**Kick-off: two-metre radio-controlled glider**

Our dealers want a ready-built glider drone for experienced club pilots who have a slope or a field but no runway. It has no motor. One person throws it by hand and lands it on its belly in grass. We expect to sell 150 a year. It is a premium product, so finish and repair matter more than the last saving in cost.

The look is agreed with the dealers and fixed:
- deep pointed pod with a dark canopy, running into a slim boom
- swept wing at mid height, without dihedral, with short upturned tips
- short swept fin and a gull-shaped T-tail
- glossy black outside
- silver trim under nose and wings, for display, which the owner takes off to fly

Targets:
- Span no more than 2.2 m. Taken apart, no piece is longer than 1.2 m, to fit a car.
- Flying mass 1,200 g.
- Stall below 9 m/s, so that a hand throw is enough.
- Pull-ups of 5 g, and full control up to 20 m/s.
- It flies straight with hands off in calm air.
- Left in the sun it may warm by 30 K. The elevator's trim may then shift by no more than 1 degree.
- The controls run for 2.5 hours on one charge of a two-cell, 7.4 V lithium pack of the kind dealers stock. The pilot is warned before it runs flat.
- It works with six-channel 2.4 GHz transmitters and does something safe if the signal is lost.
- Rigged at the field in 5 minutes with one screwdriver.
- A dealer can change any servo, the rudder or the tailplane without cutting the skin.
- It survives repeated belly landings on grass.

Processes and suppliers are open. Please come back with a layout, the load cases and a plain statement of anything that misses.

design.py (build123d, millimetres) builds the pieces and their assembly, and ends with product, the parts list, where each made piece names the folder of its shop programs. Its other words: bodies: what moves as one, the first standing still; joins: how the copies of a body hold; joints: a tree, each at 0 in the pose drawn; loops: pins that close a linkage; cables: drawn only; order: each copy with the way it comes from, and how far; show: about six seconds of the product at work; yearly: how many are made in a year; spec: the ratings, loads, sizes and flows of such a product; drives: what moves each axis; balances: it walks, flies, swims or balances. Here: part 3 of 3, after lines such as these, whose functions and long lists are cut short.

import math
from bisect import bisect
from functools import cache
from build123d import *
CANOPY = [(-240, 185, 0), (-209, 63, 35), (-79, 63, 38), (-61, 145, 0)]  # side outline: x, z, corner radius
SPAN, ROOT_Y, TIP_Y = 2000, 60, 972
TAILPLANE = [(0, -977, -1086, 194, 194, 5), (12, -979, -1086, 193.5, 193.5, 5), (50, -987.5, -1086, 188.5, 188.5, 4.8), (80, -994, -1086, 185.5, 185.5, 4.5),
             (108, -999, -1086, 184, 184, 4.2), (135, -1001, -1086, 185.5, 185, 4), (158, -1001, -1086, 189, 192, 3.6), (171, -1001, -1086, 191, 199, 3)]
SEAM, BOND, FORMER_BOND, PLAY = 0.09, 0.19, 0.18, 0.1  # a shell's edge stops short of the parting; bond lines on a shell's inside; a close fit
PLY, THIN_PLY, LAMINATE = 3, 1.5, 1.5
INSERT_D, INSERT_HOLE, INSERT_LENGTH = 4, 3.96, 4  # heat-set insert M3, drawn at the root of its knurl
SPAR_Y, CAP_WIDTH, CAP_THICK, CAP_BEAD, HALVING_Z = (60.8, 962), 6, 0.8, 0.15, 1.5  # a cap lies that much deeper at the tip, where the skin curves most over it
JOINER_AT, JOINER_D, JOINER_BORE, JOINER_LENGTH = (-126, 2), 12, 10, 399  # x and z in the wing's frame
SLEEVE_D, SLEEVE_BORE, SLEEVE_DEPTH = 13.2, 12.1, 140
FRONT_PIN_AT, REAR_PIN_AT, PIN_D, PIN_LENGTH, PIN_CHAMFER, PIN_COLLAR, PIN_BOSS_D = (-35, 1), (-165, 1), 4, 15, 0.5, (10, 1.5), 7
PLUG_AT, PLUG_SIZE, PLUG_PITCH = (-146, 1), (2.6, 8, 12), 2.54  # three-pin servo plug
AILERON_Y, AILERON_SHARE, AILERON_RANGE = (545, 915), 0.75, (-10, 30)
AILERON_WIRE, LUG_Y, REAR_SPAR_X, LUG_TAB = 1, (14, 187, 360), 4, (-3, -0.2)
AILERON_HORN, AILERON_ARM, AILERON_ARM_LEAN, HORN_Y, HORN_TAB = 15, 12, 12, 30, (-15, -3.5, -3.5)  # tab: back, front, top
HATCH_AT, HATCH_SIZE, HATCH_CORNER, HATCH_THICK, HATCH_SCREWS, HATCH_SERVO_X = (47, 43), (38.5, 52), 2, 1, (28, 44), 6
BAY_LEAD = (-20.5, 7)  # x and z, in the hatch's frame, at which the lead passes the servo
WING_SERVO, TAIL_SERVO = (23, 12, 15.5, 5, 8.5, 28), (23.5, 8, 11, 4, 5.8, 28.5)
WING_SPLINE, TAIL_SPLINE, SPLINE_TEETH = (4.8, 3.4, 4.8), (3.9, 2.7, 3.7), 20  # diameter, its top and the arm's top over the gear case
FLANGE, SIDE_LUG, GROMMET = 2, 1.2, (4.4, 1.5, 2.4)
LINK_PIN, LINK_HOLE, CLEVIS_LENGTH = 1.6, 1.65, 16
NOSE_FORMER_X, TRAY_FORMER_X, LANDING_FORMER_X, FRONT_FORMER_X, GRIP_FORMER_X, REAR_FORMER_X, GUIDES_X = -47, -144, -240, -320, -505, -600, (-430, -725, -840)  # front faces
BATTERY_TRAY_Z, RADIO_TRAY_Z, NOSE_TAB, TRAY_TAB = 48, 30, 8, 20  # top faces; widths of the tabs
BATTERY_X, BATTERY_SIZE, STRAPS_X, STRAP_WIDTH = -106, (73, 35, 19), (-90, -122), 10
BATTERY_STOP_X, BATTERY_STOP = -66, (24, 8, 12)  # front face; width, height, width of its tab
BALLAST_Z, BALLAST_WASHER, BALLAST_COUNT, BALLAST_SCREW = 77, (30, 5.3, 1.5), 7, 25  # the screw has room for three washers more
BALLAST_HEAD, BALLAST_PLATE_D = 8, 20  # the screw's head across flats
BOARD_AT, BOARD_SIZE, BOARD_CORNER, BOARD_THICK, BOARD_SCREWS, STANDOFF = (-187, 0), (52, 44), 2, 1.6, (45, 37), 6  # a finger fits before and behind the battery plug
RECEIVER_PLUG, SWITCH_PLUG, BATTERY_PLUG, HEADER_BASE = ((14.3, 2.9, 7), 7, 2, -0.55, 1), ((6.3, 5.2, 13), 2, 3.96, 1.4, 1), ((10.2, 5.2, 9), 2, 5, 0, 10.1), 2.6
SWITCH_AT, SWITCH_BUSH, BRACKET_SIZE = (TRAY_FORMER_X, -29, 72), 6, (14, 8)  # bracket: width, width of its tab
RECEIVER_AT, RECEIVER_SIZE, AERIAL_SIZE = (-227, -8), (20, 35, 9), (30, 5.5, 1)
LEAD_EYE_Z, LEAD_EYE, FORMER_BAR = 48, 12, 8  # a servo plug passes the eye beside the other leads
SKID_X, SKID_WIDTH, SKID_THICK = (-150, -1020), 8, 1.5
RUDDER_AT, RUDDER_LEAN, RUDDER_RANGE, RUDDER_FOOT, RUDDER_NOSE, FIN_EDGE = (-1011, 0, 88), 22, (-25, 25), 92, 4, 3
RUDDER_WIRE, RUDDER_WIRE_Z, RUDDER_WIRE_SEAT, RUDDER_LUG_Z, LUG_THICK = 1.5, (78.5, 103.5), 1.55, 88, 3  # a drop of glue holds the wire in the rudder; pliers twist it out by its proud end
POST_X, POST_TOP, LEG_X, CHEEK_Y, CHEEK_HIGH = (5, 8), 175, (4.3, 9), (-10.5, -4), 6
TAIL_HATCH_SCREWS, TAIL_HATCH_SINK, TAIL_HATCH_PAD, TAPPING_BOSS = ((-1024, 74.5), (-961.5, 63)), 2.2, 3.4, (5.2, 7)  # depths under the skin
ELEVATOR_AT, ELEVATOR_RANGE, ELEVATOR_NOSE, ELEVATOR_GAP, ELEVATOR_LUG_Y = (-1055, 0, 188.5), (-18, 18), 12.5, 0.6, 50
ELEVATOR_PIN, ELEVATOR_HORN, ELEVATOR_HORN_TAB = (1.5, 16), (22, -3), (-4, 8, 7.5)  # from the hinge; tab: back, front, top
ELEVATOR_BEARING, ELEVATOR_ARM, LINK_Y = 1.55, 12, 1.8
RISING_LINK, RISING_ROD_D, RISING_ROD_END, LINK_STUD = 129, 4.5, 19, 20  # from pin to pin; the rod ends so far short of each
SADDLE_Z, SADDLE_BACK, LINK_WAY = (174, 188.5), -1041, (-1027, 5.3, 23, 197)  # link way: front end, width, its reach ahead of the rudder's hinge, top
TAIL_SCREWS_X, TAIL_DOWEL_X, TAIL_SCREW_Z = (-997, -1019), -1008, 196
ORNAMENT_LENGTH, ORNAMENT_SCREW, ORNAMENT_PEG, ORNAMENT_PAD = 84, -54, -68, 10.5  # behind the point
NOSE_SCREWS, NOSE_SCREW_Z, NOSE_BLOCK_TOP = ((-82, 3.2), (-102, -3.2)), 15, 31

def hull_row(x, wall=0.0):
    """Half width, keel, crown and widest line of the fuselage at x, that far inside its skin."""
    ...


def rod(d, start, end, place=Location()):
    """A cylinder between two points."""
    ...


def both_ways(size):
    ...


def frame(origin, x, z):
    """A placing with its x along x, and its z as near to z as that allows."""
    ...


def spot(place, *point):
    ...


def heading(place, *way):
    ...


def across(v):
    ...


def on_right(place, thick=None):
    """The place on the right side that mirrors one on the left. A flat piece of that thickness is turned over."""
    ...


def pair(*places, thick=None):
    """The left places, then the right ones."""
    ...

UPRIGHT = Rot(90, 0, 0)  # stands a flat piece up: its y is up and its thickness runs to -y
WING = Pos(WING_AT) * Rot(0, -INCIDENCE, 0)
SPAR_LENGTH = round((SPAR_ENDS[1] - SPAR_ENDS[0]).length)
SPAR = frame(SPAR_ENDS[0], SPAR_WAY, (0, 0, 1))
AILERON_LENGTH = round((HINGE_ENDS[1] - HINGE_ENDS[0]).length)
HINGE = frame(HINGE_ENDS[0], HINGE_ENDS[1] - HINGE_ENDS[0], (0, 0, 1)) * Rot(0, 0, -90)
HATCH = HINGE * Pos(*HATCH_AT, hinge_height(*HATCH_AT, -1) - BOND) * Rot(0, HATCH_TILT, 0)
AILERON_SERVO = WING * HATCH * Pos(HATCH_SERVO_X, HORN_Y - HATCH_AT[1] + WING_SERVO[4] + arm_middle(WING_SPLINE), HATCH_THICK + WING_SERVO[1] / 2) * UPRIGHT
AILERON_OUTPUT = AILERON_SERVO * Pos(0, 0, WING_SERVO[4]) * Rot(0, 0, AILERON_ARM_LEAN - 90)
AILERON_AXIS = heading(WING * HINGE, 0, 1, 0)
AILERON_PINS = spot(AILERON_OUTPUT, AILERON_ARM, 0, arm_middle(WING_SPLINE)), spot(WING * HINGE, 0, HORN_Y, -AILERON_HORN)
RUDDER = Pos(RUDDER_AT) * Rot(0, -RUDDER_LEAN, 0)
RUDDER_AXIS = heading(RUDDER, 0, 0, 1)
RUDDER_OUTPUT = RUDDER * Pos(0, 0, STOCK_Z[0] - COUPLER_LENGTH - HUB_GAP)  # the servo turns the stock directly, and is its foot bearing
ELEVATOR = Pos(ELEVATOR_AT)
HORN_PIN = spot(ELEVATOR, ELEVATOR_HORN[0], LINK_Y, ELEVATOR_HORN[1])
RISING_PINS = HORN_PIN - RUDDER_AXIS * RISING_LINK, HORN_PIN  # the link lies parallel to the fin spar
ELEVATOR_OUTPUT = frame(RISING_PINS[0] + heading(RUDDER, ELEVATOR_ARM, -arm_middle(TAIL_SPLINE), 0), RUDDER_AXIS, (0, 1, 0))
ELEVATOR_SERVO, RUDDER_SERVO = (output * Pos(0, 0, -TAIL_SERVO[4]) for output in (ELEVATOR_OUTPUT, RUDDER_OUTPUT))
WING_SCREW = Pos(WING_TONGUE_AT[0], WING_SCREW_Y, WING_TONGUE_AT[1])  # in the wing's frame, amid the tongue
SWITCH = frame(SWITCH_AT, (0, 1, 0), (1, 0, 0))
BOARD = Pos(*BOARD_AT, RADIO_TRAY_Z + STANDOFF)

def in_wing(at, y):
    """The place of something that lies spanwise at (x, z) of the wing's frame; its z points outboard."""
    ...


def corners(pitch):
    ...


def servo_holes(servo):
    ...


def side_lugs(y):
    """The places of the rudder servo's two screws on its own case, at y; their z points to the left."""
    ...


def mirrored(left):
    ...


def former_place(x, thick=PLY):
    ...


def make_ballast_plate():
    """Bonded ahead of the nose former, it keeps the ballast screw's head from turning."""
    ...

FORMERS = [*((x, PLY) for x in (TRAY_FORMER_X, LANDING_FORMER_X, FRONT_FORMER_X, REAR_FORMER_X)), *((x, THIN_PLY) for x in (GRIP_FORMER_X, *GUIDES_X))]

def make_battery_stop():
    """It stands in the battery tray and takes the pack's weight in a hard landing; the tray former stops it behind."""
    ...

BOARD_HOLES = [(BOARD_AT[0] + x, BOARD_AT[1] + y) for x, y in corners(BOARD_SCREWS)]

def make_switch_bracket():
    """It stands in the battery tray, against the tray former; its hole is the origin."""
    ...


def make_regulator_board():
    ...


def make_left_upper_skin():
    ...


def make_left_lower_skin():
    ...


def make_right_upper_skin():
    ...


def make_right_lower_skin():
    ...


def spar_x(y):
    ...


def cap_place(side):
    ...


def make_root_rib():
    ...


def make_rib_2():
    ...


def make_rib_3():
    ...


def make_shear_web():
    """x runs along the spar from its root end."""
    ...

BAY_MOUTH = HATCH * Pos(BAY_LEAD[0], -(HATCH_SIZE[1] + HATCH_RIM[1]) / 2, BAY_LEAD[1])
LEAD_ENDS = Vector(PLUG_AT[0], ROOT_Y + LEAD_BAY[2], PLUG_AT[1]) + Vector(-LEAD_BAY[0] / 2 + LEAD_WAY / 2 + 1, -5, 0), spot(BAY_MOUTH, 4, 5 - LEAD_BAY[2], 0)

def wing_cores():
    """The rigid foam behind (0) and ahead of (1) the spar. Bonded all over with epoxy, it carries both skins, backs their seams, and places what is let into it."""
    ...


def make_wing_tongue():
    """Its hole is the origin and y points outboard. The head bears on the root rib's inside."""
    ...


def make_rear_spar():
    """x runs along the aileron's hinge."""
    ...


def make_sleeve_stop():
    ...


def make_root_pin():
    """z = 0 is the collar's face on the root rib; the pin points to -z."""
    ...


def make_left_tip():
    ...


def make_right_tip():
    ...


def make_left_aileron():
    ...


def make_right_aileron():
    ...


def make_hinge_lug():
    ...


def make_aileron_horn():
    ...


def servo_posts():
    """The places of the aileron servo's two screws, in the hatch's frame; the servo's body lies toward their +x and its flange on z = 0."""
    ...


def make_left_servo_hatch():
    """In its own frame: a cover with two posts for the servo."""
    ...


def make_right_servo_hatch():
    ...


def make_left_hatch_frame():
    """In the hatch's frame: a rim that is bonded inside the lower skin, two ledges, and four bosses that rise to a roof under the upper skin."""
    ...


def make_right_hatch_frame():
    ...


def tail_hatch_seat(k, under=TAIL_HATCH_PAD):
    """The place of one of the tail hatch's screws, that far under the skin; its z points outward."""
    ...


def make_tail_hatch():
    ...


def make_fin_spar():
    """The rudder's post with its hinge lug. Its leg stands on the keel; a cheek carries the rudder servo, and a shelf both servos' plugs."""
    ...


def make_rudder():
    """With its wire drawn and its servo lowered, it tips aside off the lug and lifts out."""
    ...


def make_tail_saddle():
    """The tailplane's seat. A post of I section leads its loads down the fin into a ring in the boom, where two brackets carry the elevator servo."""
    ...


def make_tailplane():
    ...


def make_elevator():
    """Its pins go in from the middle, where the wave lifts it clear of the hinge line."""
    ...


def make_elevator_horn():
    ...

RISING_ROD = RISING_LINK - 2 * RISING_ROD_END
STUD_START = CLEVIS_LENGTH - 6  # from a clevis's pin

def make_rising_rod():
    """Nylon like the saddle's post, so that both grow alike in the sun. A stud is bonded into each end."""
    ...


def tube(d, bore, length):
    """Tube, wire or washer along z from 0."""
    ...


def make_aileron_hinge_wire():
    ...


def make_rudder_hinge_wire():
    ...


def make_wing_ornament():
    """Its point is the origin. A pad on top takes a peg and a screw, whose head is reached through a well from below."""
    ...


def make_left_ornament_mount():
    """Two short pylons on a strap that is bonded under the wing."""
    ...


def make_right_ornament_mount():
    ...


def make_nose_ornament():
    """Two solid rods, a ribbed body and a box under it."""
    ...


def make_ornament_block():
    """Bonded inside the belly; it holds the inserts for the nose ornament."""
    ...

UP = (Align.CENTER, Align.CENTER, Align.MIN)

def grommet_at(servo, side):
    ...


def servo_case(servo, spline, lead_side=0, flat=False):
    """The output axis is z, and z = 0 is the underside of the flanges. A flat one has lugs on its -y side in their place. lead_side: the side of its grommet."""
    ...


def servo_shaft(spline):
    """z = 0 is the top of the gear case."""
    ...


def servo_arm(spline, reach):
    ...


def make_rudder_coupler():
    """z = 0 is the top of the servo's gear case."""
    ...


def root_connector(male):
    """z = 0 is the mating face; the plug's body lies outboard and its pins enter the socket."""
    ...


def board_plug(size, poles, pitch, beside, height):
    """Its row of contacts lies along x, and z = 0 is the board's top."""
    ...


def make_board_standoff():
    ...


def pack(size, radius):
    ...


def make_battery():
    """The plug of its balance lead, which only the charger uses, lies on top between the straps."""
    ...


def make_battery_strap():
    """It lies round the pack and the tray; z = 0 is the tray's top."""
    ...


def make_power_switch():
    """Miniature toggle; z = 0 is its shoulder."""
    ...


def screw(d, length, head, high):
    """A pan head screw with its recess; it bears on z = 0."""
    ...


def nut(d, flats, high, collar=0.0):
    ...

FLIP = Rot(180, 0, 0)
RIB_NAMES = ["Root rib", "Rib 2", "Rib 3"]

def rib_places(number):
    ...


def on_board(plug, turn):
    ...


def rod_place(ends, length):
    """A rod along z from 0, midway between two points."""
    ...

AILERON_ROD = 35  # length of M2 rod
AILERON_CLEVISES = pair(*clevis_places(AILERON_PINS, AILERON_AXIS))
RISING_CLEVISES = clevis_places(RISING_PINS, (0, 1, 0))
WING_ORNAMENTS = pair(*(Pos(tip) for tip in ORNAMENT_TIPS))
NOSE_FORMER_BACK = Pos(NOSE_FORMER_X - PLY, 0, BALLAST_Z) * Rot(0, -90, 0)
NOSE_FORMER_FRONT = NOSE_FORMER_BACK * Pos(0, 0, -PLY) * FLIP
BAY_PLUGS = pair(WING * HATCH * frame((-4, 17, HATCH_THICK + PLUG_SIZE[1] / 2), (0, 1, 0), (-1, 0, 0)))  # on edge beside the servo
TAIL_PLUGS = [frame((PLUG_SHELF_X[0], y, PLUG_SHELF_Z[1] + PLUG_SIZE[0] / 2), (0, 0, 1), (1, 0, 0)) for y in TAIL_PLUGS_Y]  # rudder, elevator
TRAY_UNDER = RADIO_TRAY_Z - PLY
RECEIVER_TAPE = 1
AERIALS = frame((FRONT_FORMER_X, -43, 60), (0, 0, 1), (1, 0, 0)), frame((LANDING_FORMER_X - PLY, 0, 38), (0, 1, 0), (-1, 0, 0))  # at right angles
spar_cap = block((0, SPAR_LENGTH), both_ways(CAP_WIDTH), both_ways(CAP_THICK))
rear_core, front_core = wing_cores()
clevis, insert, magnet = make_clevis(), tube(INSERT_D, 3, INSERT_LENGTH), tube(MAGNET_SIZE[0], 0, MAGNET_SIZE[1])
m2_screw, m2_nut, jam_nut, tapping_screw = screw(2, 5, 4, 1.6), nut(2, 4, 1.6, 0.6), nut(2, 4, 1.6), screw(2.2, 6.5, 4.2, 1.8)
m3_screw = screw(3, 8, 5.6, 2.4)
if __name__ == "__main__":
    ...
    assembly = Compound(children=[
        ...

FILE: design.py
        NOSE_FORMER_FRONT * make_ballast_plate(),  # Ballast plate-1
        NOSE_FORMER_FRONT * (nut(5, BALLAST_HEAD, 3.5) + rod(5, (0, 0, 3.5), (0, 0, -BALLAST_SCREW))),  # Ballast screw-1
        NOSE_FORMER_BACK * Pos(0, 0, BALLAST_COUNT * BALLAST_WASHER[2]) * nut(5, 8, 4.7, 1.5),  # Ballast nut-1
        Pos(BATTERY_X, 0, BATTERY_TRAY_Z) * make_battery(),  # Battery-1
        Pos(0, 0, BATTERY_TRAY_Z) * former_place(BATTERY_STOP_X) * make_battery_stop(),  # Battery stop-1
        *[Pos(x, 0, BATTERY_TRAY_Z) * make_battery_strap() for x in STRAPS_X],  # Battery strap
        BOARD * make_regulator_board(),  # Regulator board-1
        *[Pos(x, y, RADIO_TRAY_Z) * make_board_standoff() for x, y in BOARD_HOLES],  # Board standoff
        *[Pos(x, y, TRAY_UNDER) * FLIP * m2_nut for x, y in BOARD_HOLES],  # M2 nut
        *[BOARD * Pos(x, y, BOARD_THICK) * m2_screw for x, y in corners(BOARD_SCREWS)],  # Board screw
        on_board("battery", 90) * board_plug(*BATTERY_PLUG),  # Battery plug-1
        on_board("switch", 90) * board_plug(*SWITCH_PLUG),  # Switch plug-1
        on_board("receiver", 0) * board_plug(*RECEIVER_PLUG),  # Receiver plug-1
        SWITCH * make_switch_bracket(),  # Switch bracket-1
        SWITCH * make_power_switch(),  # Power switch-1
        SWITCH * Pos(0, 0, PLY) * nut(SWITCH_BUSH, 8, 1.6),  # Switch nut-1
        *[place * Box(*AERIAL_SIZE, align=UP) for place in AERIALS],  # Aerial
        Pos(*RECEIVER_AT, RADIO_TRAY_Z) * Box(RECEIVER_SIZE[0] - 4, RECEIVER_SIZE[1] - 2, RECEIVER_TAPE, align=UP),  # Receiver tape-1
        Pos(*RECEIVER_AT, RADIO_TRAY_Z + RECEIVER_TAPE) * pack(RECEIVER_SIZE, 1),  # Receiver-1
        make_fin_spar(),  # Fin spar-1
        make_tail_hatch(),  # Tail hatch-1
        ELEVATOR_SERVO * servo_case(TAIL_SERVO, TAIL_SPLINE, -1),  # Elevator servo-1
        ELEVATOR_OUTPUT * servo_shaft(TAIL_SPLINE),  # Elevator servo shaft-1
        ELEVATOR_OUTPUT * Rot(0, 0, -90) * servo_arm(TAIL_SPLINE, ELEVATOR_ARM),  # Elevator servo arm-1
        rod_place(RISING_PINS, RISING_ROD) * make_rising_rod(),  # Rising rod-1
        *[place * Pos(STUD_START, 0, 0) * Rot(0, -90, 0) * rod(2, (0, 0, 0), (0, 0, -LINK_STUD)) for place in RISING_CLEVISES],  # Link stud
        RUDDER_SERVO * servo_case(TAIL_SERVO, TAIL_SPLINE, 1, flat=True),  # Rudder servo-1
        RUDDER_OUTPUT * servo_shaft(TAIL_SPLINE),  # Rudder servo shaft-1
        RUDDER_OUTPUT * make_rudder_coupler(),  # Rudder coupler-1
        make_rudder(),  # Rudder-1
        RUDDER * Pos(0, 0, RUDDER_WIRE_Z[0]) * make_rudder_hinge_wire(),  # Rudder hinge wire-1
        make_tail_saddle(),  # Tail saddle-1
        Pos(TAIL_DOWEL_X, 0, SADDLE_Z[1] - 5) * tube(3, 0, 8),  # Tail dowel-1
        make_tailplane(),  # Tailplane-1
        *[Pos(x, 0, TAIL_SCREW_Z) * screw(3, 12, 5.6, 2.4) for x in TAIL_SCREWS_X],  # Tail screw with thread lock
        make_elevator(),  # Elevator-1
        ELEVATOR * Pos(0, LINK_Y + LAMINATE / 2, 0) * UPRIGHT * make_elevator_horn(),  # Elevator horn-1
        *[place * tube(ELEVATOR_PIN[0], 0, ELEVATOR_PIN[1]) for place in pair(ELEVATOR * Pos(0, ELEVATOR_LUG_Y + ELEVATOR_PIN[1] / 2, 0) * UPRIGHT)],  # Elevator pin
        in_wing(JOINER_AT, -ROOT_Y + BOND) * tube(SLEEVE_D, SLEEVE_BORE, 2 * (ROOT_Y - BOND)),  # Fuselage sleeve-1
        in_wing(JOINER_AT, -JOINER_LENGTH / 2) * tube(JOINER_D, JOINER_BORE, JOINER_LENGTH),  # Joiner-1
        WING * make_left_upper_skin(),  # Left upper skin-1
        WING * make_left_lower_skin(),  # Left lower skin-1
        WING * make_right_upper_skin(),  # Right upper skin-1
        WING * make_right_lower_skin(),  # Right lower skin-1
        WING * front_core,  # Left front core-1
        WING * rear_core,  # Left rear core-1
        WING * mirrored(front_core),  # Right front core-1
        WING * mirrored(rear_core),  # Right rear core-1
        *[place * make_root_rib() for place in rib_places(1)],  # Root rib
        *[place * make_rib_2() for place in rib_places(2)],  # Rib 2
        *[place * make_rib_3() for place in rib_places(3)],  # Rib 3
        *[place * make_shear_web() for place in pair(WING * SPAR * UPRIGHT * Pos(0, 0, -THIN_PLY / 2), thick=THIN_PLY)],  # Shear web
        *[place * spar_cap for place in pair(WING * cap_place(-1), WING * cap_place(1))],  # Spar cap
        *[place * make_rear_spar() for place in pair(WING * HINGE * frame((REAR_SPAR_X, 0, 0), (0, 1, 0), (1, 0, 0)), thick=THIN_PLY)],  # Rear spar
        *[place * tube(SLEEVE_D, SLEEVE_BORE, SLEEVE_DEPTH) for place in pair(in_wing(JOINER_AT, ROOT_Y))],  # Wing sleeve
        *[place * make_sleeve_stop() for place in pair(in_wing(JOINER_AT, ROOT_Y + SLEEVE_DEPTH))],  # Sleeve stop
        *[place * make_root_pin() for place in pair(*(in_wing(at, ROOT_Y + PLY) for at in (FRONT_PIN_AT, REAR_PIN_AT)))],  # Root pin
        *[place * make_wing_tongue() for place in pair(WING * WING_SCREW * Pos(0, 0, -LAMINATE / 2), thick=LAMINATE)],  # Wing tongue
        *[place * m3_screw for place in pair(WING * WING_SCREW * Pos(0, 0, -LAMINATE / 2) * FLIP)],  # Wing screw
        *[place * root_connector(True) for place in pair(in_wing(PLUG_AT, ROOT_Y))],  # Root plug
        *[place * root_connector(False) for place in pair(in_wing(PLUG_AT, ROOT_Y))],  # Root socket
        *[place * root_connector(False) for place in BAY_PLUGS + TAIL_PLUGS],  # Servo plug
        *[on_board(name, 90) * Pos(0, 0, HEADER_BASE) * FLIP * root_connector(False) for name in ("left aileron", "elevator", "rudder", "right aileron")],  # Servo plug
        *[place * root_connector(True) for place in BAY_PLUGS + TAIL_PLUGS],  # Extension plug
        WING * make_left_tip(),  # Left tip-1
        WING * make_right_tip(),  # Right tip-1
        WING * make_left_aileron(),  # Left aileron-1
        WING * make_right_aileron(),  # Right aileron-1
        *[place * make_hinge_lug() for place in pair(*(WING * HINGE * Pos(0, y + LAMINATE / 2, 0) * UPRIGHT for y in LUG_Y), thick=LAMINATE)],  # Hinge lug
        *[place * make_aileron_hinge_wire() for place in pair(WING * HINGE * Rot(-90, 0, 0))],  # Aileron hinge wire
        *[place * make_aileron_horn() for place in pair(WING * HINGE * Pos(0, HORN_Y + LAMINATE / 2, 0) * UPRIGHT, thick=LAMINATE)],  # Aileron horn
        WING * HATCH * make_left_hatch_frame(),  # Left hatch frame-1
        on_right(WING * HATCH) * make_right_hatch_frame(),  # Right hatch frame-1
        WING * HATCH * make_left_servo_hatch(),  # Left servo hatch-1
        on_right(WING * HATCH) * make_right_servo_hatch(),  # Right servo hatch-1
        *[place * servo_case(WING_SERVO, WING_SPLINE) for place in pair(AILERON_SERVO)],  # Aileron servo
        *[place * servo_shaft(WING_SPLINE) for place in pair(AILERON_OUTPUT)],  # Aileron servo shaft
        *[place * servo_arm(WING_SPLINE, AILERON_ARM) for place in pair(AILERON_OUTPUT)],  # Aileron servo arm
        *[place * m2_screw for place in (*pair(AILERON_OUTPUT * Pos(0, 0, WING_SPLINE[2])), ELEVATOR_OUTPUT * Pos(0, 0, TAIL_SPLINE[2]))],  # Arm screw
        *[place * tapping_screw for place in pair(*(WING * HATCH * post * Pos(0, 0, FLANGE) for post in servo_posts()))],  # Tapping screw
        *[place * tapping_screw for place in pair(*(WING * HATCH * Pos(x, y, 0) * FLIP for x, y in corners(HATCH_SCREWS)))],  # Tapping screw
        *[ELEVATOR_SERVO * Pos(x, 0, FLANGE) * tapping_screw for x in servo_holes(TAIL_SERVO)],  # Tapping screw
        *[RUDDER_SERVO * lug * tapping_screw for lug in side_lugs(CHEEK_Y[1] + SIDE_LUG)],  # Tapping screw
        *[tail_hatch_seat(k, TAIL_HATCH_SINK) * tapping_screw for k in (0, 1)],  # Tapping screw

        *[place * FLIP * rod(2, (0, 0, 0), (0, 0, -AILERON_ROD)) for place in pair(rod_place(AILERON_PINS, AILERON_ROD))],  # Aileron rod
        *[place * clevis for place in AILERON_CLEVISES + RISING_CLEVISES],  # Clevis
        *[place * Pos(CLEVIS_LENGTH, 0, 0) * Rot(0, 90, 0) * jam_nut for place in AILERON_CLEVISES + RISING_CLEVISES],  # Lock nut
        make_nose_ornament(),  # Nose ornament-1
        make_ornament_block(),  # Ornament block-1
        make_left_ornament_mount(),  # Left ornament mount-1
        make_right_ornament_mount(),  # Right ornament mount-1
        *[place * make_wing_ornament() for place in WING_ORNAMENTS],  # Wing ornament
        *[place * Pos(ORNAMENT_SCREW, 0, ORNAMENT_PAD) * FLIP * Pos(0, 0, -INSERT_LENGTH) * insert for place in WING_ORNAMENTS],  # Insert
        *[Pos(x, y, NOSE_BLOCK_TOP - INSERT_LENGTH) * insert for x, y in NOSE_SCREWS],  # Insert
        *[Pos(x, 0, SADDLE_Z[1] - INSERT_LENGTH) * insert for x in TAIL_SCREWS_X],  # Insert
        *[place * insert for place in pair(WING * WING_SCREW * Pos(0, 0, LAMINATE / 2))],  # Insert
        *[place * Pos(ORNAMENT_SCREW, 0, ORNAMENT_PAD - 4) * FLIP * m3_screw for place in WING_ORNAMENTS],  # Wing ornament screw
        *[Pos(x, y, NOSE_SCREW_Z) * FLIP * screw(3, 16, 5.6, 2.4) for x, y in NOSE_SCREWS],  # Nose ornament screw
    ])

# ---------------------------------------------------------------- product

BLACK, SILVER, BARE = "#2b2b2d plastic", "silver paint", "beech"
X, Y, Z = Vector(1, 0, 0), Vector(0, 1, 0), Vector(0, 0, 1)
SIDES = ((1, "Left", lambda v: Vector(v)), (2, "Right", lambda v: across(Vector(v))))


def made(names, material, finish, **more):
    return {n: {"folder": n.lower().replace(" ", "_"), "material": material, "finish": finish, **more} for n in names}


def handed(*names):
    return [f"{side} {n}" for n in names for side in ("Left", "Right")]


def bought(name, finish, material, grams, *threads):
    return {"bought": name, "finish": finish, "material": material, "grams": grams, **({"threads": list(threads)} if threads else {})}


def thread(male, d, pitch, start, end):
    return {"male": male, "d": d, "pitch": pitch, "from": list(start), "to": list(end)}


def copies(name, *numbers):
    return [f"{name}-{n}" for n in numbers]


def share(name, count, k, first=0):
    """The copies of a piece on the left (k = 1) or right (k = 2) side, which has count of them."""
    return copies(name, *range(first + (k - 1) * count + 1, first + k * count + 1))


def put(names, way=None, travel=None, **more):
    return {"put": [names] if isinstance(names, str) else names, **({"from": list(way), "travel": travel} if way else {}), **more}


def along(names, *moves):
    return put(names, path=[list(m) for m in moves])


def group(name, *steps):
    return {"group": name, "steps": list(steps)}


WING_SERVO_NAME = "micro servo 13 g, metal gears 300:1, potentiometer encoder, 4.8 to 6 V, 0.2 N m stall at 5.5 V"
TAIL_SERVO_NAME = "thin servo 9 g, metal gears 300:1, potentiometer encoder, 4.8 to 8.4 V, 0.3 N m stall at 5.5 V"
RUDDER_SERVO_NAME = TAIL_SERVO_NAME + ", side lugs"
CORE_DENSITY = 20e-6  # g in a cubic mm


def shaft_thread(spline):
    return thread(False, 2, 0.4, (0, 0, spline[1]), (0, 0, spline[2] - 6))


PIECES = {
    **made(handed("fuselage half", "upper skin", "lower skin"), "ASA", BLACK),
    **made(["Canopy"], "PETG", "#050507 plastic"),
    **made([*handed("fairing", "tip", "aileron", "servo hatch", "ornament mount"), "Tailplane", "Elevator", "Rudder", "Tail saddle", "Tail hatch"], "PA12", "#2b2b2d paint"),
    **made([*handed("hatch frame", "grip doubler"), "Canopy frame", "Canopy sill", "Fin spar", "Rising rod", "Ornament block"], "PA12", "dark grey plastic"),
    **made(["Nose ornament", "Wing ornament"], "PA12", SILVER),
    **made([*RIB_NAMES, "Shear web", "Rear spar", "Sleeve stop", "Nose former", "Tray former", "Landing former", "Front former", "Grip former", "Rear former", "Front guide",
            "Middle guide", "Rear guide", "Keel", "Spine", "Nose strip", "Battery tray", "Radio tray", "Switch bracket", "Battery stop", "Ballast plate"], "plywood", BARE),
    **made(["Hinge lug", "Aileron horn", "Elevator horn", "Wing tongue"], "phenolic laminate", "black plastic"),
    **made(["Aileron hinge wire", "Rudder hinge wire"], "stainless steel 304", "stainless steel"),
    **made(["Root pin"], "aluminium 7075-T6", "aluminium"),
    **made(["Regulator board"], "FR4", "green plastic"),
    # A foam cutter supplies the rigid cores to the wing's sections, as the shop has no hot wire and only soft, heavy foam
    **{name: bought(f"{name.lower()} of the wing, hot-wire-cut expanded polystyrene 20 kg/m3", "white plastic", "expanded polystyrene", math.ceil(core.volume * CORE_DENSITY))
       for core, kind in zip(wing_cores(), ("rear core", "front core")) for name in handed(kind)},
    "Aileron servo": bought(WING_SERVO_NAME, "blue plastic", "ABS", 12),
    "Aileron servo shaft": bought(WING_SERVO_NAME, "brass", "brass", 1, shaft_thread(WING_SPLINE)),
    "Elevator servo": bought(TAIL_SERVO_NAME, "aluminium", "aluminium", 8.3),
    "Elevator servo shaft": bought(TAIL_SERVO_NAME, "steel", "steel", 0.7, shaft_thread(TAIL_SPLINE)),
    "Rudder servo": bought(RUDDER_SERVO_NAME, "aluminium", "aluminium", 8.3),
    "Rudder servo shaft": bought(RUDDER_SERVO_NAME, "steel", "steel", 0.7),
    "Aileron servo arm": bought("servo arm 12 mm, 20-tooth spline 4.8", "white plastic", "PA6", 0.2),
    "Elevator servo arm": bought("servo arm 12 mm, 20-tooth spline 3.9", "white plastic", "PA6", 0.2),
    "Rudder coupler": bought("servo shaft coupler 7 x 9, 20-tooth spline 3.9 to 5 mm D bore", "aluminium", "aluminium", 0.6),
    "Clevis": {**bought("nylon snap clevis M2 with 1.6 mm pin", "black plastic", "PA6", 0.2, thread(False, 2, 0.4, (CLEVIS_LENGTH, 0, 0), (9, 0, 0))), "flexible": True},
    "Belly skid": bought(f"nylon wear strip {SKID_WIDTH} x {SKID_THICK} x {SKID_X[0] - SKID_X[1]}", BLACK, "PA6", 11.8),
    "Spar cap": bought(f"pultruded carbon strip {CAP_WIDTH} x {CAP_THICK} x {SPAR_LENGTH}", "black plastic", "carbon fibre", 6.9),
    "Joiner": bought(f"carbon tube {JOINER_D} x {JOINER_BORE} x {JOINER_LENGTH}", "black plastic", "carbon fibre", 21),
    "Wing sleeve": bought("glass-epoxy tube 13.2 x 12.1 x 140", "#b9c79a plastic", "glass-epoxy", 5.5),
    "Fuselage sleeve": bought("glass-epoxy tube 13.2 x 12.1 x 120", "#b9c79a plastic", "glass-epoxy", 4.7),
    "Root plug": bought("servo plug, three pins at 2.54, 3 A", "black plastic", "PA6", 0.5),
    "Root socket": bought("servo socket, three contacts at 2.54, 3 A", "black plastic", "PA6", 0.5),
    "Servo plug": bought("servo socket, three contacts at 2.54, 3 A", "black plastic", "PA6", 0.5),
    "Extension plug": bought("servo plug, three pins at 2.54, 3 A", "black plastic", "PA6", 0.5),
    "Battery plug": bought("XT30 plug, 15 A", "yellow plastic", "PA6", 0.8),
    "Switch plug": bought("JST VH plug, two poles, 10 A", "white plastic", "PA6", 0.6),
    "Receiver plug": bought("JST PH plug, seven poles, 2 A", "white plastic", "PA6", 0.3),
    "Battery": bought("lithium polymer flight battery 2S 7.4 V 1.8 Ah 20C with XT30 plug and JST XH balance plug", "blue plastic", "lithium polymer", 100),
    "Battery strap": {**bought("hook-and-loop strap 10 x 150", "black fabric", "fabric", 0.8), "flexible": True},
    "Receiver": bought("radio receiver 2.4 GHz, six channels, with three-axis gyro stabiliser, battery voltage telemetry and fail-safe, 4 to 8.4 V 0.3 W", "dark grey plastic", "ABS", 7),
    "Aerial": bought("2.4 GHz dipole antenna, self-adhesive", "brass", "brass", 0.5),
    "Receiver tape": bought("double-sided foam tape 1 mm", "grey foam", "foam", 0.1),
    "Power switch": bought("miniature toggle switch 28 V 5 A, M6 x 0.75 bush", "red plastic", "PA6", 4, thread(True, 6, 0.75, (0, 0, 8), (0, 0, 0))),
    "Switch nut": bought("panel nut M6 x 0.75", "zinc steel", "steel", 0.4, thread(False, 6, 0.75, (0, 0, 0), (0, 0, 1.6))),
    "Board standoff": bought("hexagon standoff M2 x 6, male and female", "brass", "brass", 0.7, thread(True, 2, 0.4, (0, 0, 0), (0, 0, -PLY - 3)),
                             thread(False, 2, 0.4, (0, 0, STANDOFF), (0, 0, STANDOFF - 4.5))),
    "Ballast washer": bought("mudguard washer 5.3 x 30 x 1.5", "zinc steel", "steel", 8),
    "Insert": bought("knurled heat-set insert M3 x 4", "brass", "brass", 0.2, thread(False, 3, 0.5, (0, 0, 0), (0, 0, INSERT_LENGTH))),
    "Wing ornament screw": bought("nylon pan head screw M3 x 8", "white plastic", "PA6", 0.1, thread(True, 3, 0.5, (0, 0, 0), (0, 0, -8))),
    "Nose ornament screw": bought("nylon pan head screw M3 x 16", "white plastic", "PA6", 0.2, thread(True, 3, 0.5, (0, 0, 0), (0, 0, -16))),
    "Wing screw": bought("nylon pan head screw M3 x 8", "black plastic", "PA6", 0.1, thread(True, 3, 0.5, (0, 0, 0), (0, 0, -8))),
    "Magnet": {"bought": "MAGNET 4x2"},
    "Ballast screw": {"bought": f"ISO4017 M5x{BALLAST_SCREW}"},
    "Ballast nut": {"bought": "ISO7040 M5"},
    "M2 nut": {"bought": "ISO10511 M2"},
    "Board screw": {"bought": "ISO7045 M2x5"},
    "Lock nut": {"bought": "ISO4032 M2"},
    "Tail screw with thread lock": {"bought": "ISO7045 M3x12", "finish": "blackened steel"},
    "Arm screw": {"bought": "ISO7045 M2x5"},
    "Tapping screw": {"bought": "TAPPING 2.2x6.5", "finish": "blackened steel"},
    "Elevator pin": {"bought": "ISO2338 1.5x16", "finish": "stainless steel"},
    "Tail dowel": {"bought": "ISO2338 3x8"},
    "Aileron rod": {"bought": f"ROD M2x{AILERON_ROD}"},
    "Link stud": {"bought": f"ROD M2x{LINK_STUD}"},
}

BODIES = {
    "airframe": [],
    "rudder": ["Rudder-1", "Rudder hinge wire-1", "Rudder coupler-1", "Rudder servo shaft-1"],
    "elevator": ["Elevator-1", "Elevator horn-1", *copies("Elevator pin", 1, 2)],
    "elevator servo": ["Elevator servo shaft-1", "Elevator servo arm-1", "Arm screw-3"],
    "rising link": ["Rising rod-1", *copies("Link stud", 1, 2), *copies("Lock nut", 5, 6), *copies("Clevis", 5, 6)],
}


def hinge(name, on, at, axis, **more):
    return {"name": name, "type": "hinge", "on": on, "moves": name, "at": list(at), "axis": list(axis), **more}


def drive(joint, servo, number, stall, speed, ratio):
    """A servo's stall torque and speed at the control surface, by the linkage's ratio at neutral; a third of stall may last."""
    return {"joint": joint, "by": [f"{servo}-{number}", f"{servo} shaft-{number}"], "rated": round(stall * ratio / 3, 2), "peak": round(stall * ratio, 2), "speed": round(speed / ratio), "brake": False}


def glued(first, *others):
    return [[first, other, "glue"] for other in others]


def leverage(pin, centre, axis, link):
    """The arm at which a link along that way works on a pin that turns about an axis."""
    return abs((pin - centre).cross(link.normalized()).dot(axis))


ELEVATOR_RATIO = leverage(HORN_PIN, ELEVATOR.position, Y, RUDDER_AXIS) / ELEVATOR_ARM
AILERON_LINK = AILERON_PINS[1] - AILERON_PINS[0]
AILERON_RATIO = leverage(AILERON_PINS[1], (WING * HINGE).position, AILERON_AXIS, AILERON_LINK) / leverage(AILERON_PINS[0], AILERON_OUTPUT.position, AILERON_AXIS, AILERON_LINK)
CANOPY_PIVOT, CANOPY_SWING = (CANOPY[3][0] - 7, 0, hull_row(CANOPY[3][0] - 7)[2]), 20
# The control surfaces have no stops: their ranges are set in the transmitter.
JOINTS = [
    hinge("rudder", "airframe", RUDDER_AT, RUDDER_AXIS, range=list(RUDDER_RANGE)),
    hinge("elevator", "airframe", ELEVATOR_AT, Y, range=list(ELEVATOR_RANGE)),
    hinge("rising link", "elevator", HORN_PIN, Y),
    hinge("elevator servo", "airframe", ELEVATOR_OUTPUT.position, Y),
]
LOOPS = [{"between": ["rising link", "elevator servo"], "at": list(RISING_PINS[0]), "axis": list(Y)}]
DRIVES = [drive("rudder", "Rudder servo", 1, 0.3, 430, 1), drive("elevator", "Elevator servo", 1, 0.3, 430, ELEVATOR_RATIO)]
RING_FORMERS = ["Front former-1", "Front guide-1", "Grip former-1", "Rear former-1", "Middle guide-1", "Rear guide-1"]
IN_THE_HALVES = ["Keel-1", "Spine-1", "Nose strip-1", "Nose former-1", "Tray former-1", "Landing former-1", *RING_FORMERS, "Fin spar-1", "Tail saddle-1", "Canopy sill-1", "Ornament block-1"]
# The halves' seam lies on the keel, the spine and the nose strip, and under the skid. Shells are closed in their forming tools, which serve as jigs.
JOINS = [
    *glued("Left fuselage half-1", "Right fuselage half-1", "Belly skid-1", *IN_THE_HALVES), *glued("Right fuselage half-1", "Belly skid-1", *IN_THE_HALVES),
    *glued("Keel-1", "Tray former-1", "Landing former-1", *RING_FORMERS, "Fin spar-1", "Tail saddle-1"), *glued("Spine-1", *RING_FORMERS),
    *glued("Battery tray-1", "Nose former-1", "Tray former-1", "Battery stop-1", "Switch bracket-1"), *glued("Tray former-1", "Switch bracket-1"),
    *glued("Radio tray-1", "Tray former-1", "Landing former-1"), *glued("Landing former-1", "Aerial-2"),
    *glued("Front former-1", "Aerial-1"), *glued("Nose former-1", "Nose strip-1", "Ballast plate-1", "Ballast screw-1"),
    *glued("Receiver tape-1", "Radio tray-1", "Receiver-1"),
    *glued("Canopy frame-1", "Canopy-1", "Magnet-3", "Magnet-4"), *glued("Canopy sill-1", "Magnet-1", "Magnet-2"),
    ["Magnet-1", "Magnet-3", "magnet"], ["Magnet-2", "Magnet-4", "magnet"],
    *[[strap, held, "tie"] for strap in copies("Battery strap", 1, 2) for held in ("Battery-1", "Battery tray-1")],  # closed by hook and loop
    *glued("Rising rod-1", *copies("Link stud", 1, 2)), *glued("Fin spar-1", *copies("Extension plug", 3, 4)),
    *glued("Rudder-1", "Rudder coupler-1", "Rudder hinge wire-1"), ["Rudder coupler-1", "Rudder servo shaft-1", "press"],
    *glued("Elevator-1", "Elevator horn-1", *copies("Elevator pin", 1, 2)), *glued("Tail saddle-1", "Tail dowel-1"),
    # The inserts are melted in with a hot tip
    *[[f"Insert-{n + 1}", seat + "-1", "press"] for n, seat in enumerate([*(s for s in (*handed("ornament mount"), "Ornament block", "Tail saddle") for _ in range(2)), *handed("fairing")])],
]


def lead(d, colours, *points, beside=(1, 0.3, 0.1), first=(), last=()):
    """A cable on the airframe through these points: one core of each colour, side by side. first, last: the step from core to core where it turns into a plug's row of contacts."""
    points, beside, cores = [Vector(p) for p in points], Vector(beside), [[] for _ in colours]
    rows = [*first, *[None] * (len(points) - len(first) - len(last)), *last]
    for a, p, b, row in zip(points[:1] + points, points, points[1:] + points[-1:], rows):
        way = sum((step.normalized() for step in (p - a, b - p) if step.length), Vector()).normalized()
        beside = (beside - way * beside.dot(way)).normalized()
        for k, core in enumerate(cores):
            core.append(["airframe", list(p + (beside * d if row is None else row) * (k - (len(cores) - 1) / 2)), list(way)])
    return [{"d": d, "finish": f"{colour} rubber", "through": core} for colour, core in zip(colours, cores)]


SERVO_CORE = 1.1
INTO_HEADER = Y * SERVO_CORE, -X * PLUG_PITCH, -X * PLUG_PITCH  # brown is ground, on pin 3 toward the nose; orange is the pulse, on pin 1 at the board's edge


def servo_lead(*points, beside=Z, last=()):
    return lead(SERVO_CORE, ("brown", "red", "orange"), *points, beside=beside, last=last)


def socket(name, height=0.0, dy=0.0):
    return spot(on_board(name, 0), 0, dy, height)


def grommet(place, side):
    return spot(place, *(grommet_at(TAIL_SERVO, side) + Y * side * GROMMET[1]))


def through_the_eyes(name, last, y, z):
    """From behind the former at last, forward through every eye at that place in it, and over the landing former to the lead's socket."""
    eyes = [x for x, _ in sorted(FORMERS) if last <= x <= FRONT_FORMER_X]
    over = socket(name, 24)
    return [*(Vector(x, y, LEAD_EYE_Z + z) for x in (last - 8, *(x + 6 for x in eyes))), Vector(LANDING_FORMER_X - 20, over.Y, over.Z - 4), over - X * 7, socket(name, 17), socket(name)]


def behind(plug, male, *runs):
    """Points on a plug's axis, that far behind its body."""
    return [spot(plug, 0, 0, (PLUG_SIZE[2] + run) * (1 if male else -1)) for run in runs]


# Rails: the battery gives 7.4 V (6.6 to 8.4) through J1, a 5 A fuse and the switch on J2; the board makes 5.5 V at up to 5 A from it.
# Each servo (driver and potentiometer inside, 1 A at stall) has one three-core lead behind its own 1.5 A resettable fuse: left aileron J4, elevator J5, rudder J6, right aileron J7.
# The receiver takes 5.5 V and gives the four pulses through one seven-core lead on J3. Its gyro damps yaw and holds the heading, as the fin is small.
# The seventh core brings it the pack's voltage, and the transmitter warns at 7 V; the converter stops at 5 V, below any sag in flight, to save the cells. The switch cuts everything.
# The fuselage's four leads are laid in the open frame, and the wing's in its core, before the shells close.
RECEIVER_BACK, RECEIVER_FRONT = (RECEIVER_AT[0] + x for x in both_ways(RECEIVER_SIZE[0]))
RECEIVER_PINS = Vector(RECEIVER_FRONT - 5, RECEIVER_AT[1] - 11, RADIO_TRAY_Z + RECEIVER_TAPE + RECEIVER_SIZE[2])
PACK_TOP, LEAD_PITCH = Vector(BATTERY_X - BATTERY_SIZE[0] / 2 + 4, 0, BATTERY_TRAY_Z + BATTERY_SIZE[2]), 2.2
CABLES = [
    *(core for colour, dy in (("red", -2.5), ("black", 2.5)) for core in lead(
        1.8, [colour], PACK_TOP + Y * socket("battery", 0, dy).Y, socket("battery", 42, dy) + X * 20, socket("battery", 42, dy) + X * 6,
        socket("battery", 29, dy), socket("battery", 14, dy), socket("battery", 0, dy))),
    *(core for dy, dx in ((2, 4.7), (-2, -4.7)) for core in lead(
        1.6, ["red"], socket("switch", 0, dy), socket("switch", 8, dy), socket("switch", 20, dy), socket("switch", 29, dy - 3) - X * (9 + dy),
        spot(SWITCH, dx + 5, 0, -32 - dy), spot(SWITCH, dx, 0, -24), spot(SWITCH, dx, 0, -13.5))),
    *lead(1.1, ("red", "brown", "orange", "yellow", "green", "white", "blue"), socket("receiver"), socket("receiver", 5), socket("receiver", 16),
          (socket("receiver") + RECEIVER_PINS) / 2 + Z * 29, RECEIVER_PINS + Z * 14, RECEIVER_PINS, first=[X * RECEIVER_PLUG[2]] * 3),
    *lead(1.1, ["grey"], (RECEIVER_BACK + 3, -25.5, 37), (RECEIVER_BACK, -29, 37.5), (LANDING_FORMER_X - 8, -30, 39), spot(AERIALS[0], -12, 0, 14), spot(AERIALS[0], -12, 0, AERIAL_SIZE[2])),
    *lead(1.1, ["grey"], (RECEIVER_BACK, -24, 38), (LANDING_FORMER_X - 7, -24, 38), spot(AERIALS[1], -18, 0, 10), spot(AERIALS[1], -12, 0, 5), spot(AERIALS[1], -12, 0, AERIAL_SIZE[2])),
    *servo_lead(grommet(RUDDER_SERVO, 1), *(spot(TAIL_PLUGS[0], *p) for p in ((6.5, -9, -30), (1.5, -7, -25.5))), *behind(TAIL_PLUGS[0], False, 5, 0), beside=X, last=[Y * SERVO_CORE] * 2),
    *servo_lead(grommet(ELEVATOR_SERVO, -1), *(spot(TAIL_PLUGS[1], *p) for p in ((4, 19, 5.5), (4, 11, 2.5), (5.5, 2.5, -2), (8.5, 0, -9), (8.5, 0, -15), (4.2, 0, -19))),
                *behind(TAIL_PLUGS[1], False, 3, 0), beside=X),
    *(core for plug, name, y in zip(TAIL_PLUGS, ("rudder", "elevator"), both_ways(2 * LEAD_PITCH))
      for core in servo_lead(*behind(plug, True, 0, 30), *through_the_eyes(name, GUIDES_X[-1], y, -LEAD_PITCH), beside=Y, last=INTO_HEADER)),
]

ORDER = []
for k, side, turn in SIDES:
    name, axis = f"{side.lower()} aileron", turn(AILERON_AXIS) * (1 if k == 1 else -1)
    upper, lower, aileron, tip, fairing, mount, hatch, hatch_frame, doubler, *cores = (f"{side} {n}-1" for n in (
        "upper skin", "lower skin", "aileron", "tip", "fairing", "ornament mount", "servo hatch", "hatch frame", "grip doubler", "rear core", "front core"))
    one = lambda piece: f"{piece}-{k}"
    ribs, lugs = [one(n) for n in RIB_NAMES], share("Hinge lug", 3, k)
    caps, clevises, pins, nuts = (share(n, 2, k) for n in ("Spar cap", "Clevis", "Root pin", "Lock nut"))
    BODIES[name] = [aileron, one("Aileron horn"), one("Aileron hinge wire")]  # the wire is bonded only at the knuckle beside the horn
    BODIES[name + " link"] = [one("Aileron rod"), *nuts, *clevises]
    BODIES[name + " servo"] = [one("Aileron servo shaft"), one("Aileron servo arm"), one("Arm screw")]
    JOINTS += [hinge(name, "airframe", turn((WING * HINGE).position), axis, range=list(AILERON_RANGE)),
               hinge(name + " link", name, turn(AILERON_PINS[1]), axis), hinge(name + " servo", "airframe", turn(AILERON_OUTPUT.position), axis)]
    LOOPS.append({"between": [name + " link", name + " servo"], "at": list(turn(AILERON_PINS[0])), "axis": list(axis)})
    DRIVES.append(drive(name, "Aileron servo", k, 0.2, 500, AILERON_RATIO))
    JOINS += [*glued(lower, upper, caps[0], *ribs, *cores, one("Rear spar"), hatch_frame, tip, mount), *glued(upper, caps[1], *ribs, *cores, one("Rear spar"), hatch_frame, tip),
              *glued(one("Shear web"), *caps, *ribs, *cores), *glued(one("Wing sleeve"), *ribs, cores[0]), *glued(one("Sleeve stop"), ribs[2]),
              *glued(ribs[0], *pins, one("Wing tongue"), *cores), *glued(one("Rear spar"), *lugs, cores[0]), *glued(aileron, one("Aileron horn"), one("Aileron hinge wire")),
              *glued(hatch, one("Servo plug")), *glued(fairing, f"{side} fuselage half-1", "Fuselage sleeve-1", one("Root socket")), *glued(doubler, f"{side} fuselage half-1", "Grip former-1")]
    up, out, ahead = heading(WING, 0, 0, 1), turn(Y), turn(heading(WING * HINGE, 1, 0, 0))
    spanwise, below, link = turn(AILERON_AXIS), turn(heading(WING * HATCH, 0, 0, -1)), turn(AILERON_PINS[1] - AILERON_PINS[0]).normalized()
    hinge_up = turn(heading(WING * HINGE, 0, 0, 1))
    ORDER += [
        group(name, put(one("Rear spar")), put(lugs, -ahead, 15), put(aileron, -ahead, 30), put(one("Aileron hinge wire"), spanwise, AILERON_LENGTH + 10)),
        group(name + " drive", put([one("Aileron servo"), one("Aileron servo shaft")]), put(one("Aileron servo arm"), -spanwise, 10), put(one("Arm screw"), -spanwise, 20)),
        group(name + " servo", put(hatch), put(f"@{name} drive", -below, 25), put(share("Tapping screw", 2, k), -spanwise, 40),
              put(one("Servo plug"), -below, 15), put(one("Extension plug"), turn(heading(BAY_PLUGS[0], 0, 0, 1)), 10)),
        group(name + " link", put(one("Aileron rod")), put(nuts[0], -link, 12), put(nuts[1], link, 12), put(clevises[0], -link, 10), put(clevises[1], link, 10)),
        group(f"{side.lower()} mount", put(mount), put(share("Insert", 2, k), -Z, 10)),
        group(f"{side.lower()} fairing", put(fairing), put(f"Insert-{8 + k}", -up, 25), put(one("Root socket"), -out, 35)),
        group(f"{side.lower()} root", put(ribs[0]), put([*pins, one("Wing tongue")], out, 20)),
        group(f"{side.lower()} wing", put(lower), put(caps[0], up, 30), put(one("Shear web"), up, 30), put(cores, up, 40), put(ribs[1:], up, 40), put(hatch_frame, up, 30),
              put(f"@{side.lower()} root", -turn(heading(WING * SPAR, 1, 0, 0)), 15), put(caps[1], up, 20), put(one("Sleeve stop"), up, 30), put(one("Wing sleeve"), -out, SLEEVE_DEPTH + 10),
              put("@" + name, hinge_up, 40), put(upper, up, 40), put(tip, out, 20), put(one("Aileron horn"), -hinge_up, 20), put(f"@{name} servo", below, 30),
              put(share("Tapping screw", 4, k, 4), below, 15), put(f"@{name} link", below, 15), put(f"@{side.lower()} mount", -up, 20)),
    ]
    root, plug = in_wing(PLUG_AT, ROOT_Y), BAY_PLUGS[0]
    # The wing's lead lies folded at both ends: its slack lets the hatch come out, and the root plug be pushed in by hand before the wing slides home
    pigtail = [spot(WING * HATCH, *p) for p in ((14.5, 9.3, 7), (17.5, 13, 6), (14, 17, 5))]
    bay = [spot(WING * HATCH, -19, 15.5, 5.5), spot(WING * HATCH, BAY_LEAD[0], 10, BAY_LEAD[1]),
           *(spot(WING * BAY_MOUTH, x, y, 0) for x, y in ((0, 0), (-2, -24), (1.7, -28), (5.5, -24), (5.5, -12), (9.2, -8), (13, -12), (12.5, -26)))]
    tunnel = [spot(WING, *(LEAD_ENDS[1] + (LEAD_ENDS[0] - LEAD_ENDS[1]) * share_of)) for share_of in (0.01, 0.04, 0.5, 0.98)]
    fold = [spot(root, x, 0, z) for x, z in ((-7.5, 27), (-3.7, 23), (0, 27), (0, 36), (3.7, 40), (7.5, 36), (7, 23))]
    CABLES += [*servo_lead(*map(turn, [spot(AILERON_SERVO, WING_SERVO[1] / 2, 0, 6 - WING_SERVO[2]), *pigtail, *behind(plug, False, 0)])),
               *servo_lead(*map(turn, [*behind(plug, True, 0), *bay, *tunnel, *fold, *behind(root, True, 3, 0)])),
               *servo_lead(*map(turn, behind(root, False, 0, 14)), *through_the_eyes(name, GUIDES_X[0], turn(Y).Y * LEAD_PITCH, LEAD_PITCH), last=INTO_HEADER)]

RUDDER_TIP, RUDDER_TIP_AXIS = 5, heading(RUDDER, -7, -2, 0).normalized()  # to the left and a little aft
ORDER += [
    group("rising link", put("Rising rod-1"), put("Link stud-1", -RUDDER_AXIS, 15), put("Link stud-2", RUDDER_AXIS, 15), put("Lock nut-5", -RUDDER_AXIS, 12), put("Lock nut-6", RUDDER_AXIS, 12),
          put("Clevis-5", -RUDDER_AXIS, 10), put("Clevis-6", RUDDER_AXIS, 10)),
    group("rudder", put("Rudder-1"), put("Rudder coupler-1", -RUDDER_AXIS, 10)),
    group("fin spar", put("Fin spar-1"), put(copies("Extension plug", 3, 4), X, 20)),
    group("saddle", put("Tail saddle-1"), put(copies("Insert", 7, 8), Z, 10), put("Tail dowel-1", Z, 10)),
    group("radio tray", put("Radio tray-1"), put(copies("Board standoff", 1, 2, 3, 4), Z, 15), put(copies("M2 nut", 1, 2, 3, 4), -Z, 20)),
    group("nose former", put("Nose former-1"), put("Ballast plate-1", X, 10), put("Ballast screw-1", X, 30)),
    group("frame", put("@radio tray"), put("Tray former-1", X, 10), put("Landing former-1", -X, 10), put("Aerial-2", -X, 10), put("Battery tray-1", X, 10), put("Battery stop-1", Z, 10),
          put("@nose former", X, 30), put("Nose strip-1", X, 40), put("Keel-1", -Z, 30), put(RING_FORMERS, Z, 30), put("Aerial-1", X, 10), put("@saddle", Z, 30), put("Spine-1", Z, 30),
          put("@fin spar", -X, 60), put("Left grip doubler-1", Y, 30), put("Right grip doubler-1", -Y, 30)),
    group("switch", put("Switch bracket-1"), put("Power switch-1", -X, 25), put("Switch nut-1", X, 25)),
    group("ornament block", put("Ornament block-1"), put(copies("Insert", 5, 6), Z, 10)),
    group("sill", put("Canopy sill-1"), put(copies("Magnet", 1, 2), Z, 5)),
    group("canopy", put("Canopy-1"), put("Canopy frame-1", -Z, 120), put(copies("Magnet", 3, 4), -Z, 10)),
    group("tailplane", put("Elevator-1"), put("Elevator horn-1", -Z, 20), put("Tailplane-1", X, 40), along("Elevator pin-1", -Y * 36, -Z * 20), along("Elevator pin-2", Y * 36, -Z * 20),
          put("@rising link", -RUDDER_AXIS, 15)),
    put("Left fuselage half-1"), put("@frame", -Y, 110), put("@ornament block", -Y, 60), put("@sill", -Y, 110), put("Right fuselage half-1", -Y, 70),
    put("Belly skid-1", -Z, 20), put("@left fairing", Y, 40), put("@right fairing", -Y, 40), put("Fuselage sleeve-1", Y, 130),
    # Through the canopy's opening
    along("Receiver tape-1", Z * 30, X * 50, Z * 120), along("Receiver-1", Z * 30, X * 50, Z * 120),
    put("Regulator board-1", Z, 140), put(copies("Board screw", 1, 2, 3, 4), Z, 140), put("@switch", Z, 120),
    put(["Switch plug-1", "Receiver plug-1", *copies("Servo plug", 5, 6, 7, 8)], Z, 130),
    *(along(f"Ballast washer-{n + 1}", -X * 45, Z * 80) for n in range(BALLAST_COUNT)), along("Ballast nut-1", -X * 40, Z * 80),
    # The tail, whose servos go in through its hatch
    put("@rudder", turn={"at": list(RUDDER_AT), "axis": list(RUDDER_TIP_AXIS), "angle": RUDDER_TIP},
        path=[list(RUDDER_AXIS.rotate(Axis((0, 0, 0), RUDDER_TIP_AXIS), RUDDER_TIP) * 22), list(X * -40)]), put("Rudder hinge wire-1", RUDDER_AXIS, 30),
    along(["Rudder servo-1", "Rudder servo shaft-1"], -RUDDER_AXIS * 3, Y * 40), put(["Elevator servo-1", "Elevator servo shaft-1"], Y, 50), put(copies("Tapping screw", 13, 14, 15, 16), Y, 40),
    put("Elevator servo arm-1", Y, 30), put("Arm screw-3", Y, 30), along("Servo plug-3", -X * 6, Z * 2, Y * 40), along("Servo plug-4", -X * 6, Z * 2, Y * 40),
    along("@tailplane", Z * 4, RUDDER_AXIS * 150), put(copies("Tail screw with thread lock", 1, 2), Z, 20), put("Tail hatch-1", Y, 20), put(copies("Tapping screw", 17, 18), Y, 20),
    # At the field
    put("Joiner-1", Y, 280), put("Root plug-1", Y, 10), put("Root plug-2", -Y, 10), put("@left wing", Y, 160), put("@right wing", -Y, 160),
    put(copies("Wing screw", 1, 2), heading(WING, 0, 0, -1), 25),
    along("Battery-1", Z * 5, -X * 14, Z * 110), put(copies("Battery strap", 1, 2), in_place="tied"), put("Battery plug-1", Z, 130),
    put(["Nose ornament-1", *copies("Wing ornament", 1, 2, 3, 4)], -Z, 30), put([*copies("Nose ornament screw", 1, 2), *copies("Wing ornament screw", 1, 2, 3, 4)], -Z, 30),
    put("@canopy", turn={"at": list(CANOPY_PIVOT), "axis": list(Y), "angle": CANOPY_SWING}, path=[[-8, 0, 5], [0, 0, 120]]),
]


def controls(roll, pitch, yaw, seconds):
    """Stick positions from -1 to 1; the rising aileron moves three times as far as the sinking one."""
    aileron = lambda stick: abs(stick) * AILERON_RANGE[stick > 0]
    return {"move": {"left aileron": aileron(-roll), "right aileron": aileron(roll), "elevator": pitch * ELEVATOR_RANGE[1], "rudder": yaw * RUDDER_RANGE[1]}, "seconds": seconds}


HINGE_MOMENTS = (("left aileron", 0.04), ("right aileron", 0.04), ("elevator", 0.03), ("rudder", 0.01))  # N m, of the air at 20 m/s
WING_LIFT, LIFT_Y = 33, 470  # N on each wing at 5 g; it is spread over the span, and stands here at its centre

product = {
    "name": "Fixed-wing glider drone",
    "yearly": 150,
    "pieces": PIECES,
    "bodies": BODIES,
    "joins": JOINS,
    "joints": JOINTS,
    "loops": LOOPS,
    "drives": DRIVES,
    "cables": CABLES,
    "order": ORDER,
    "balances": True,
    "show": [controls(1, 0.4, 1, 1), controls(-1, 0.4, -1, 1.5), controls(0, -1, 0, 1), controls(0, 1, 0, 1.5), controls(0, 0, 0, 1)],
    "spec": {"size": [-TAILPLANE[0][2], SPAN, None], "grams": 1200,
             "volts": 7.4, "watts": 4, "run_hours": 2.5, "use": "outdoor",
             "loads": [*({"joint": joint, "newton_metres": moment} for joint, moment in HINGE_MOMENTS),
                       *({"on": f"Shear web-{k}", "newtons": WING_LIFT, "way": list(Z), "at": list(turn(spot(WING, spar_x(LIFT_Y), LIFT_Y, 0)))} for k, _, turn in SIDES)]},
}
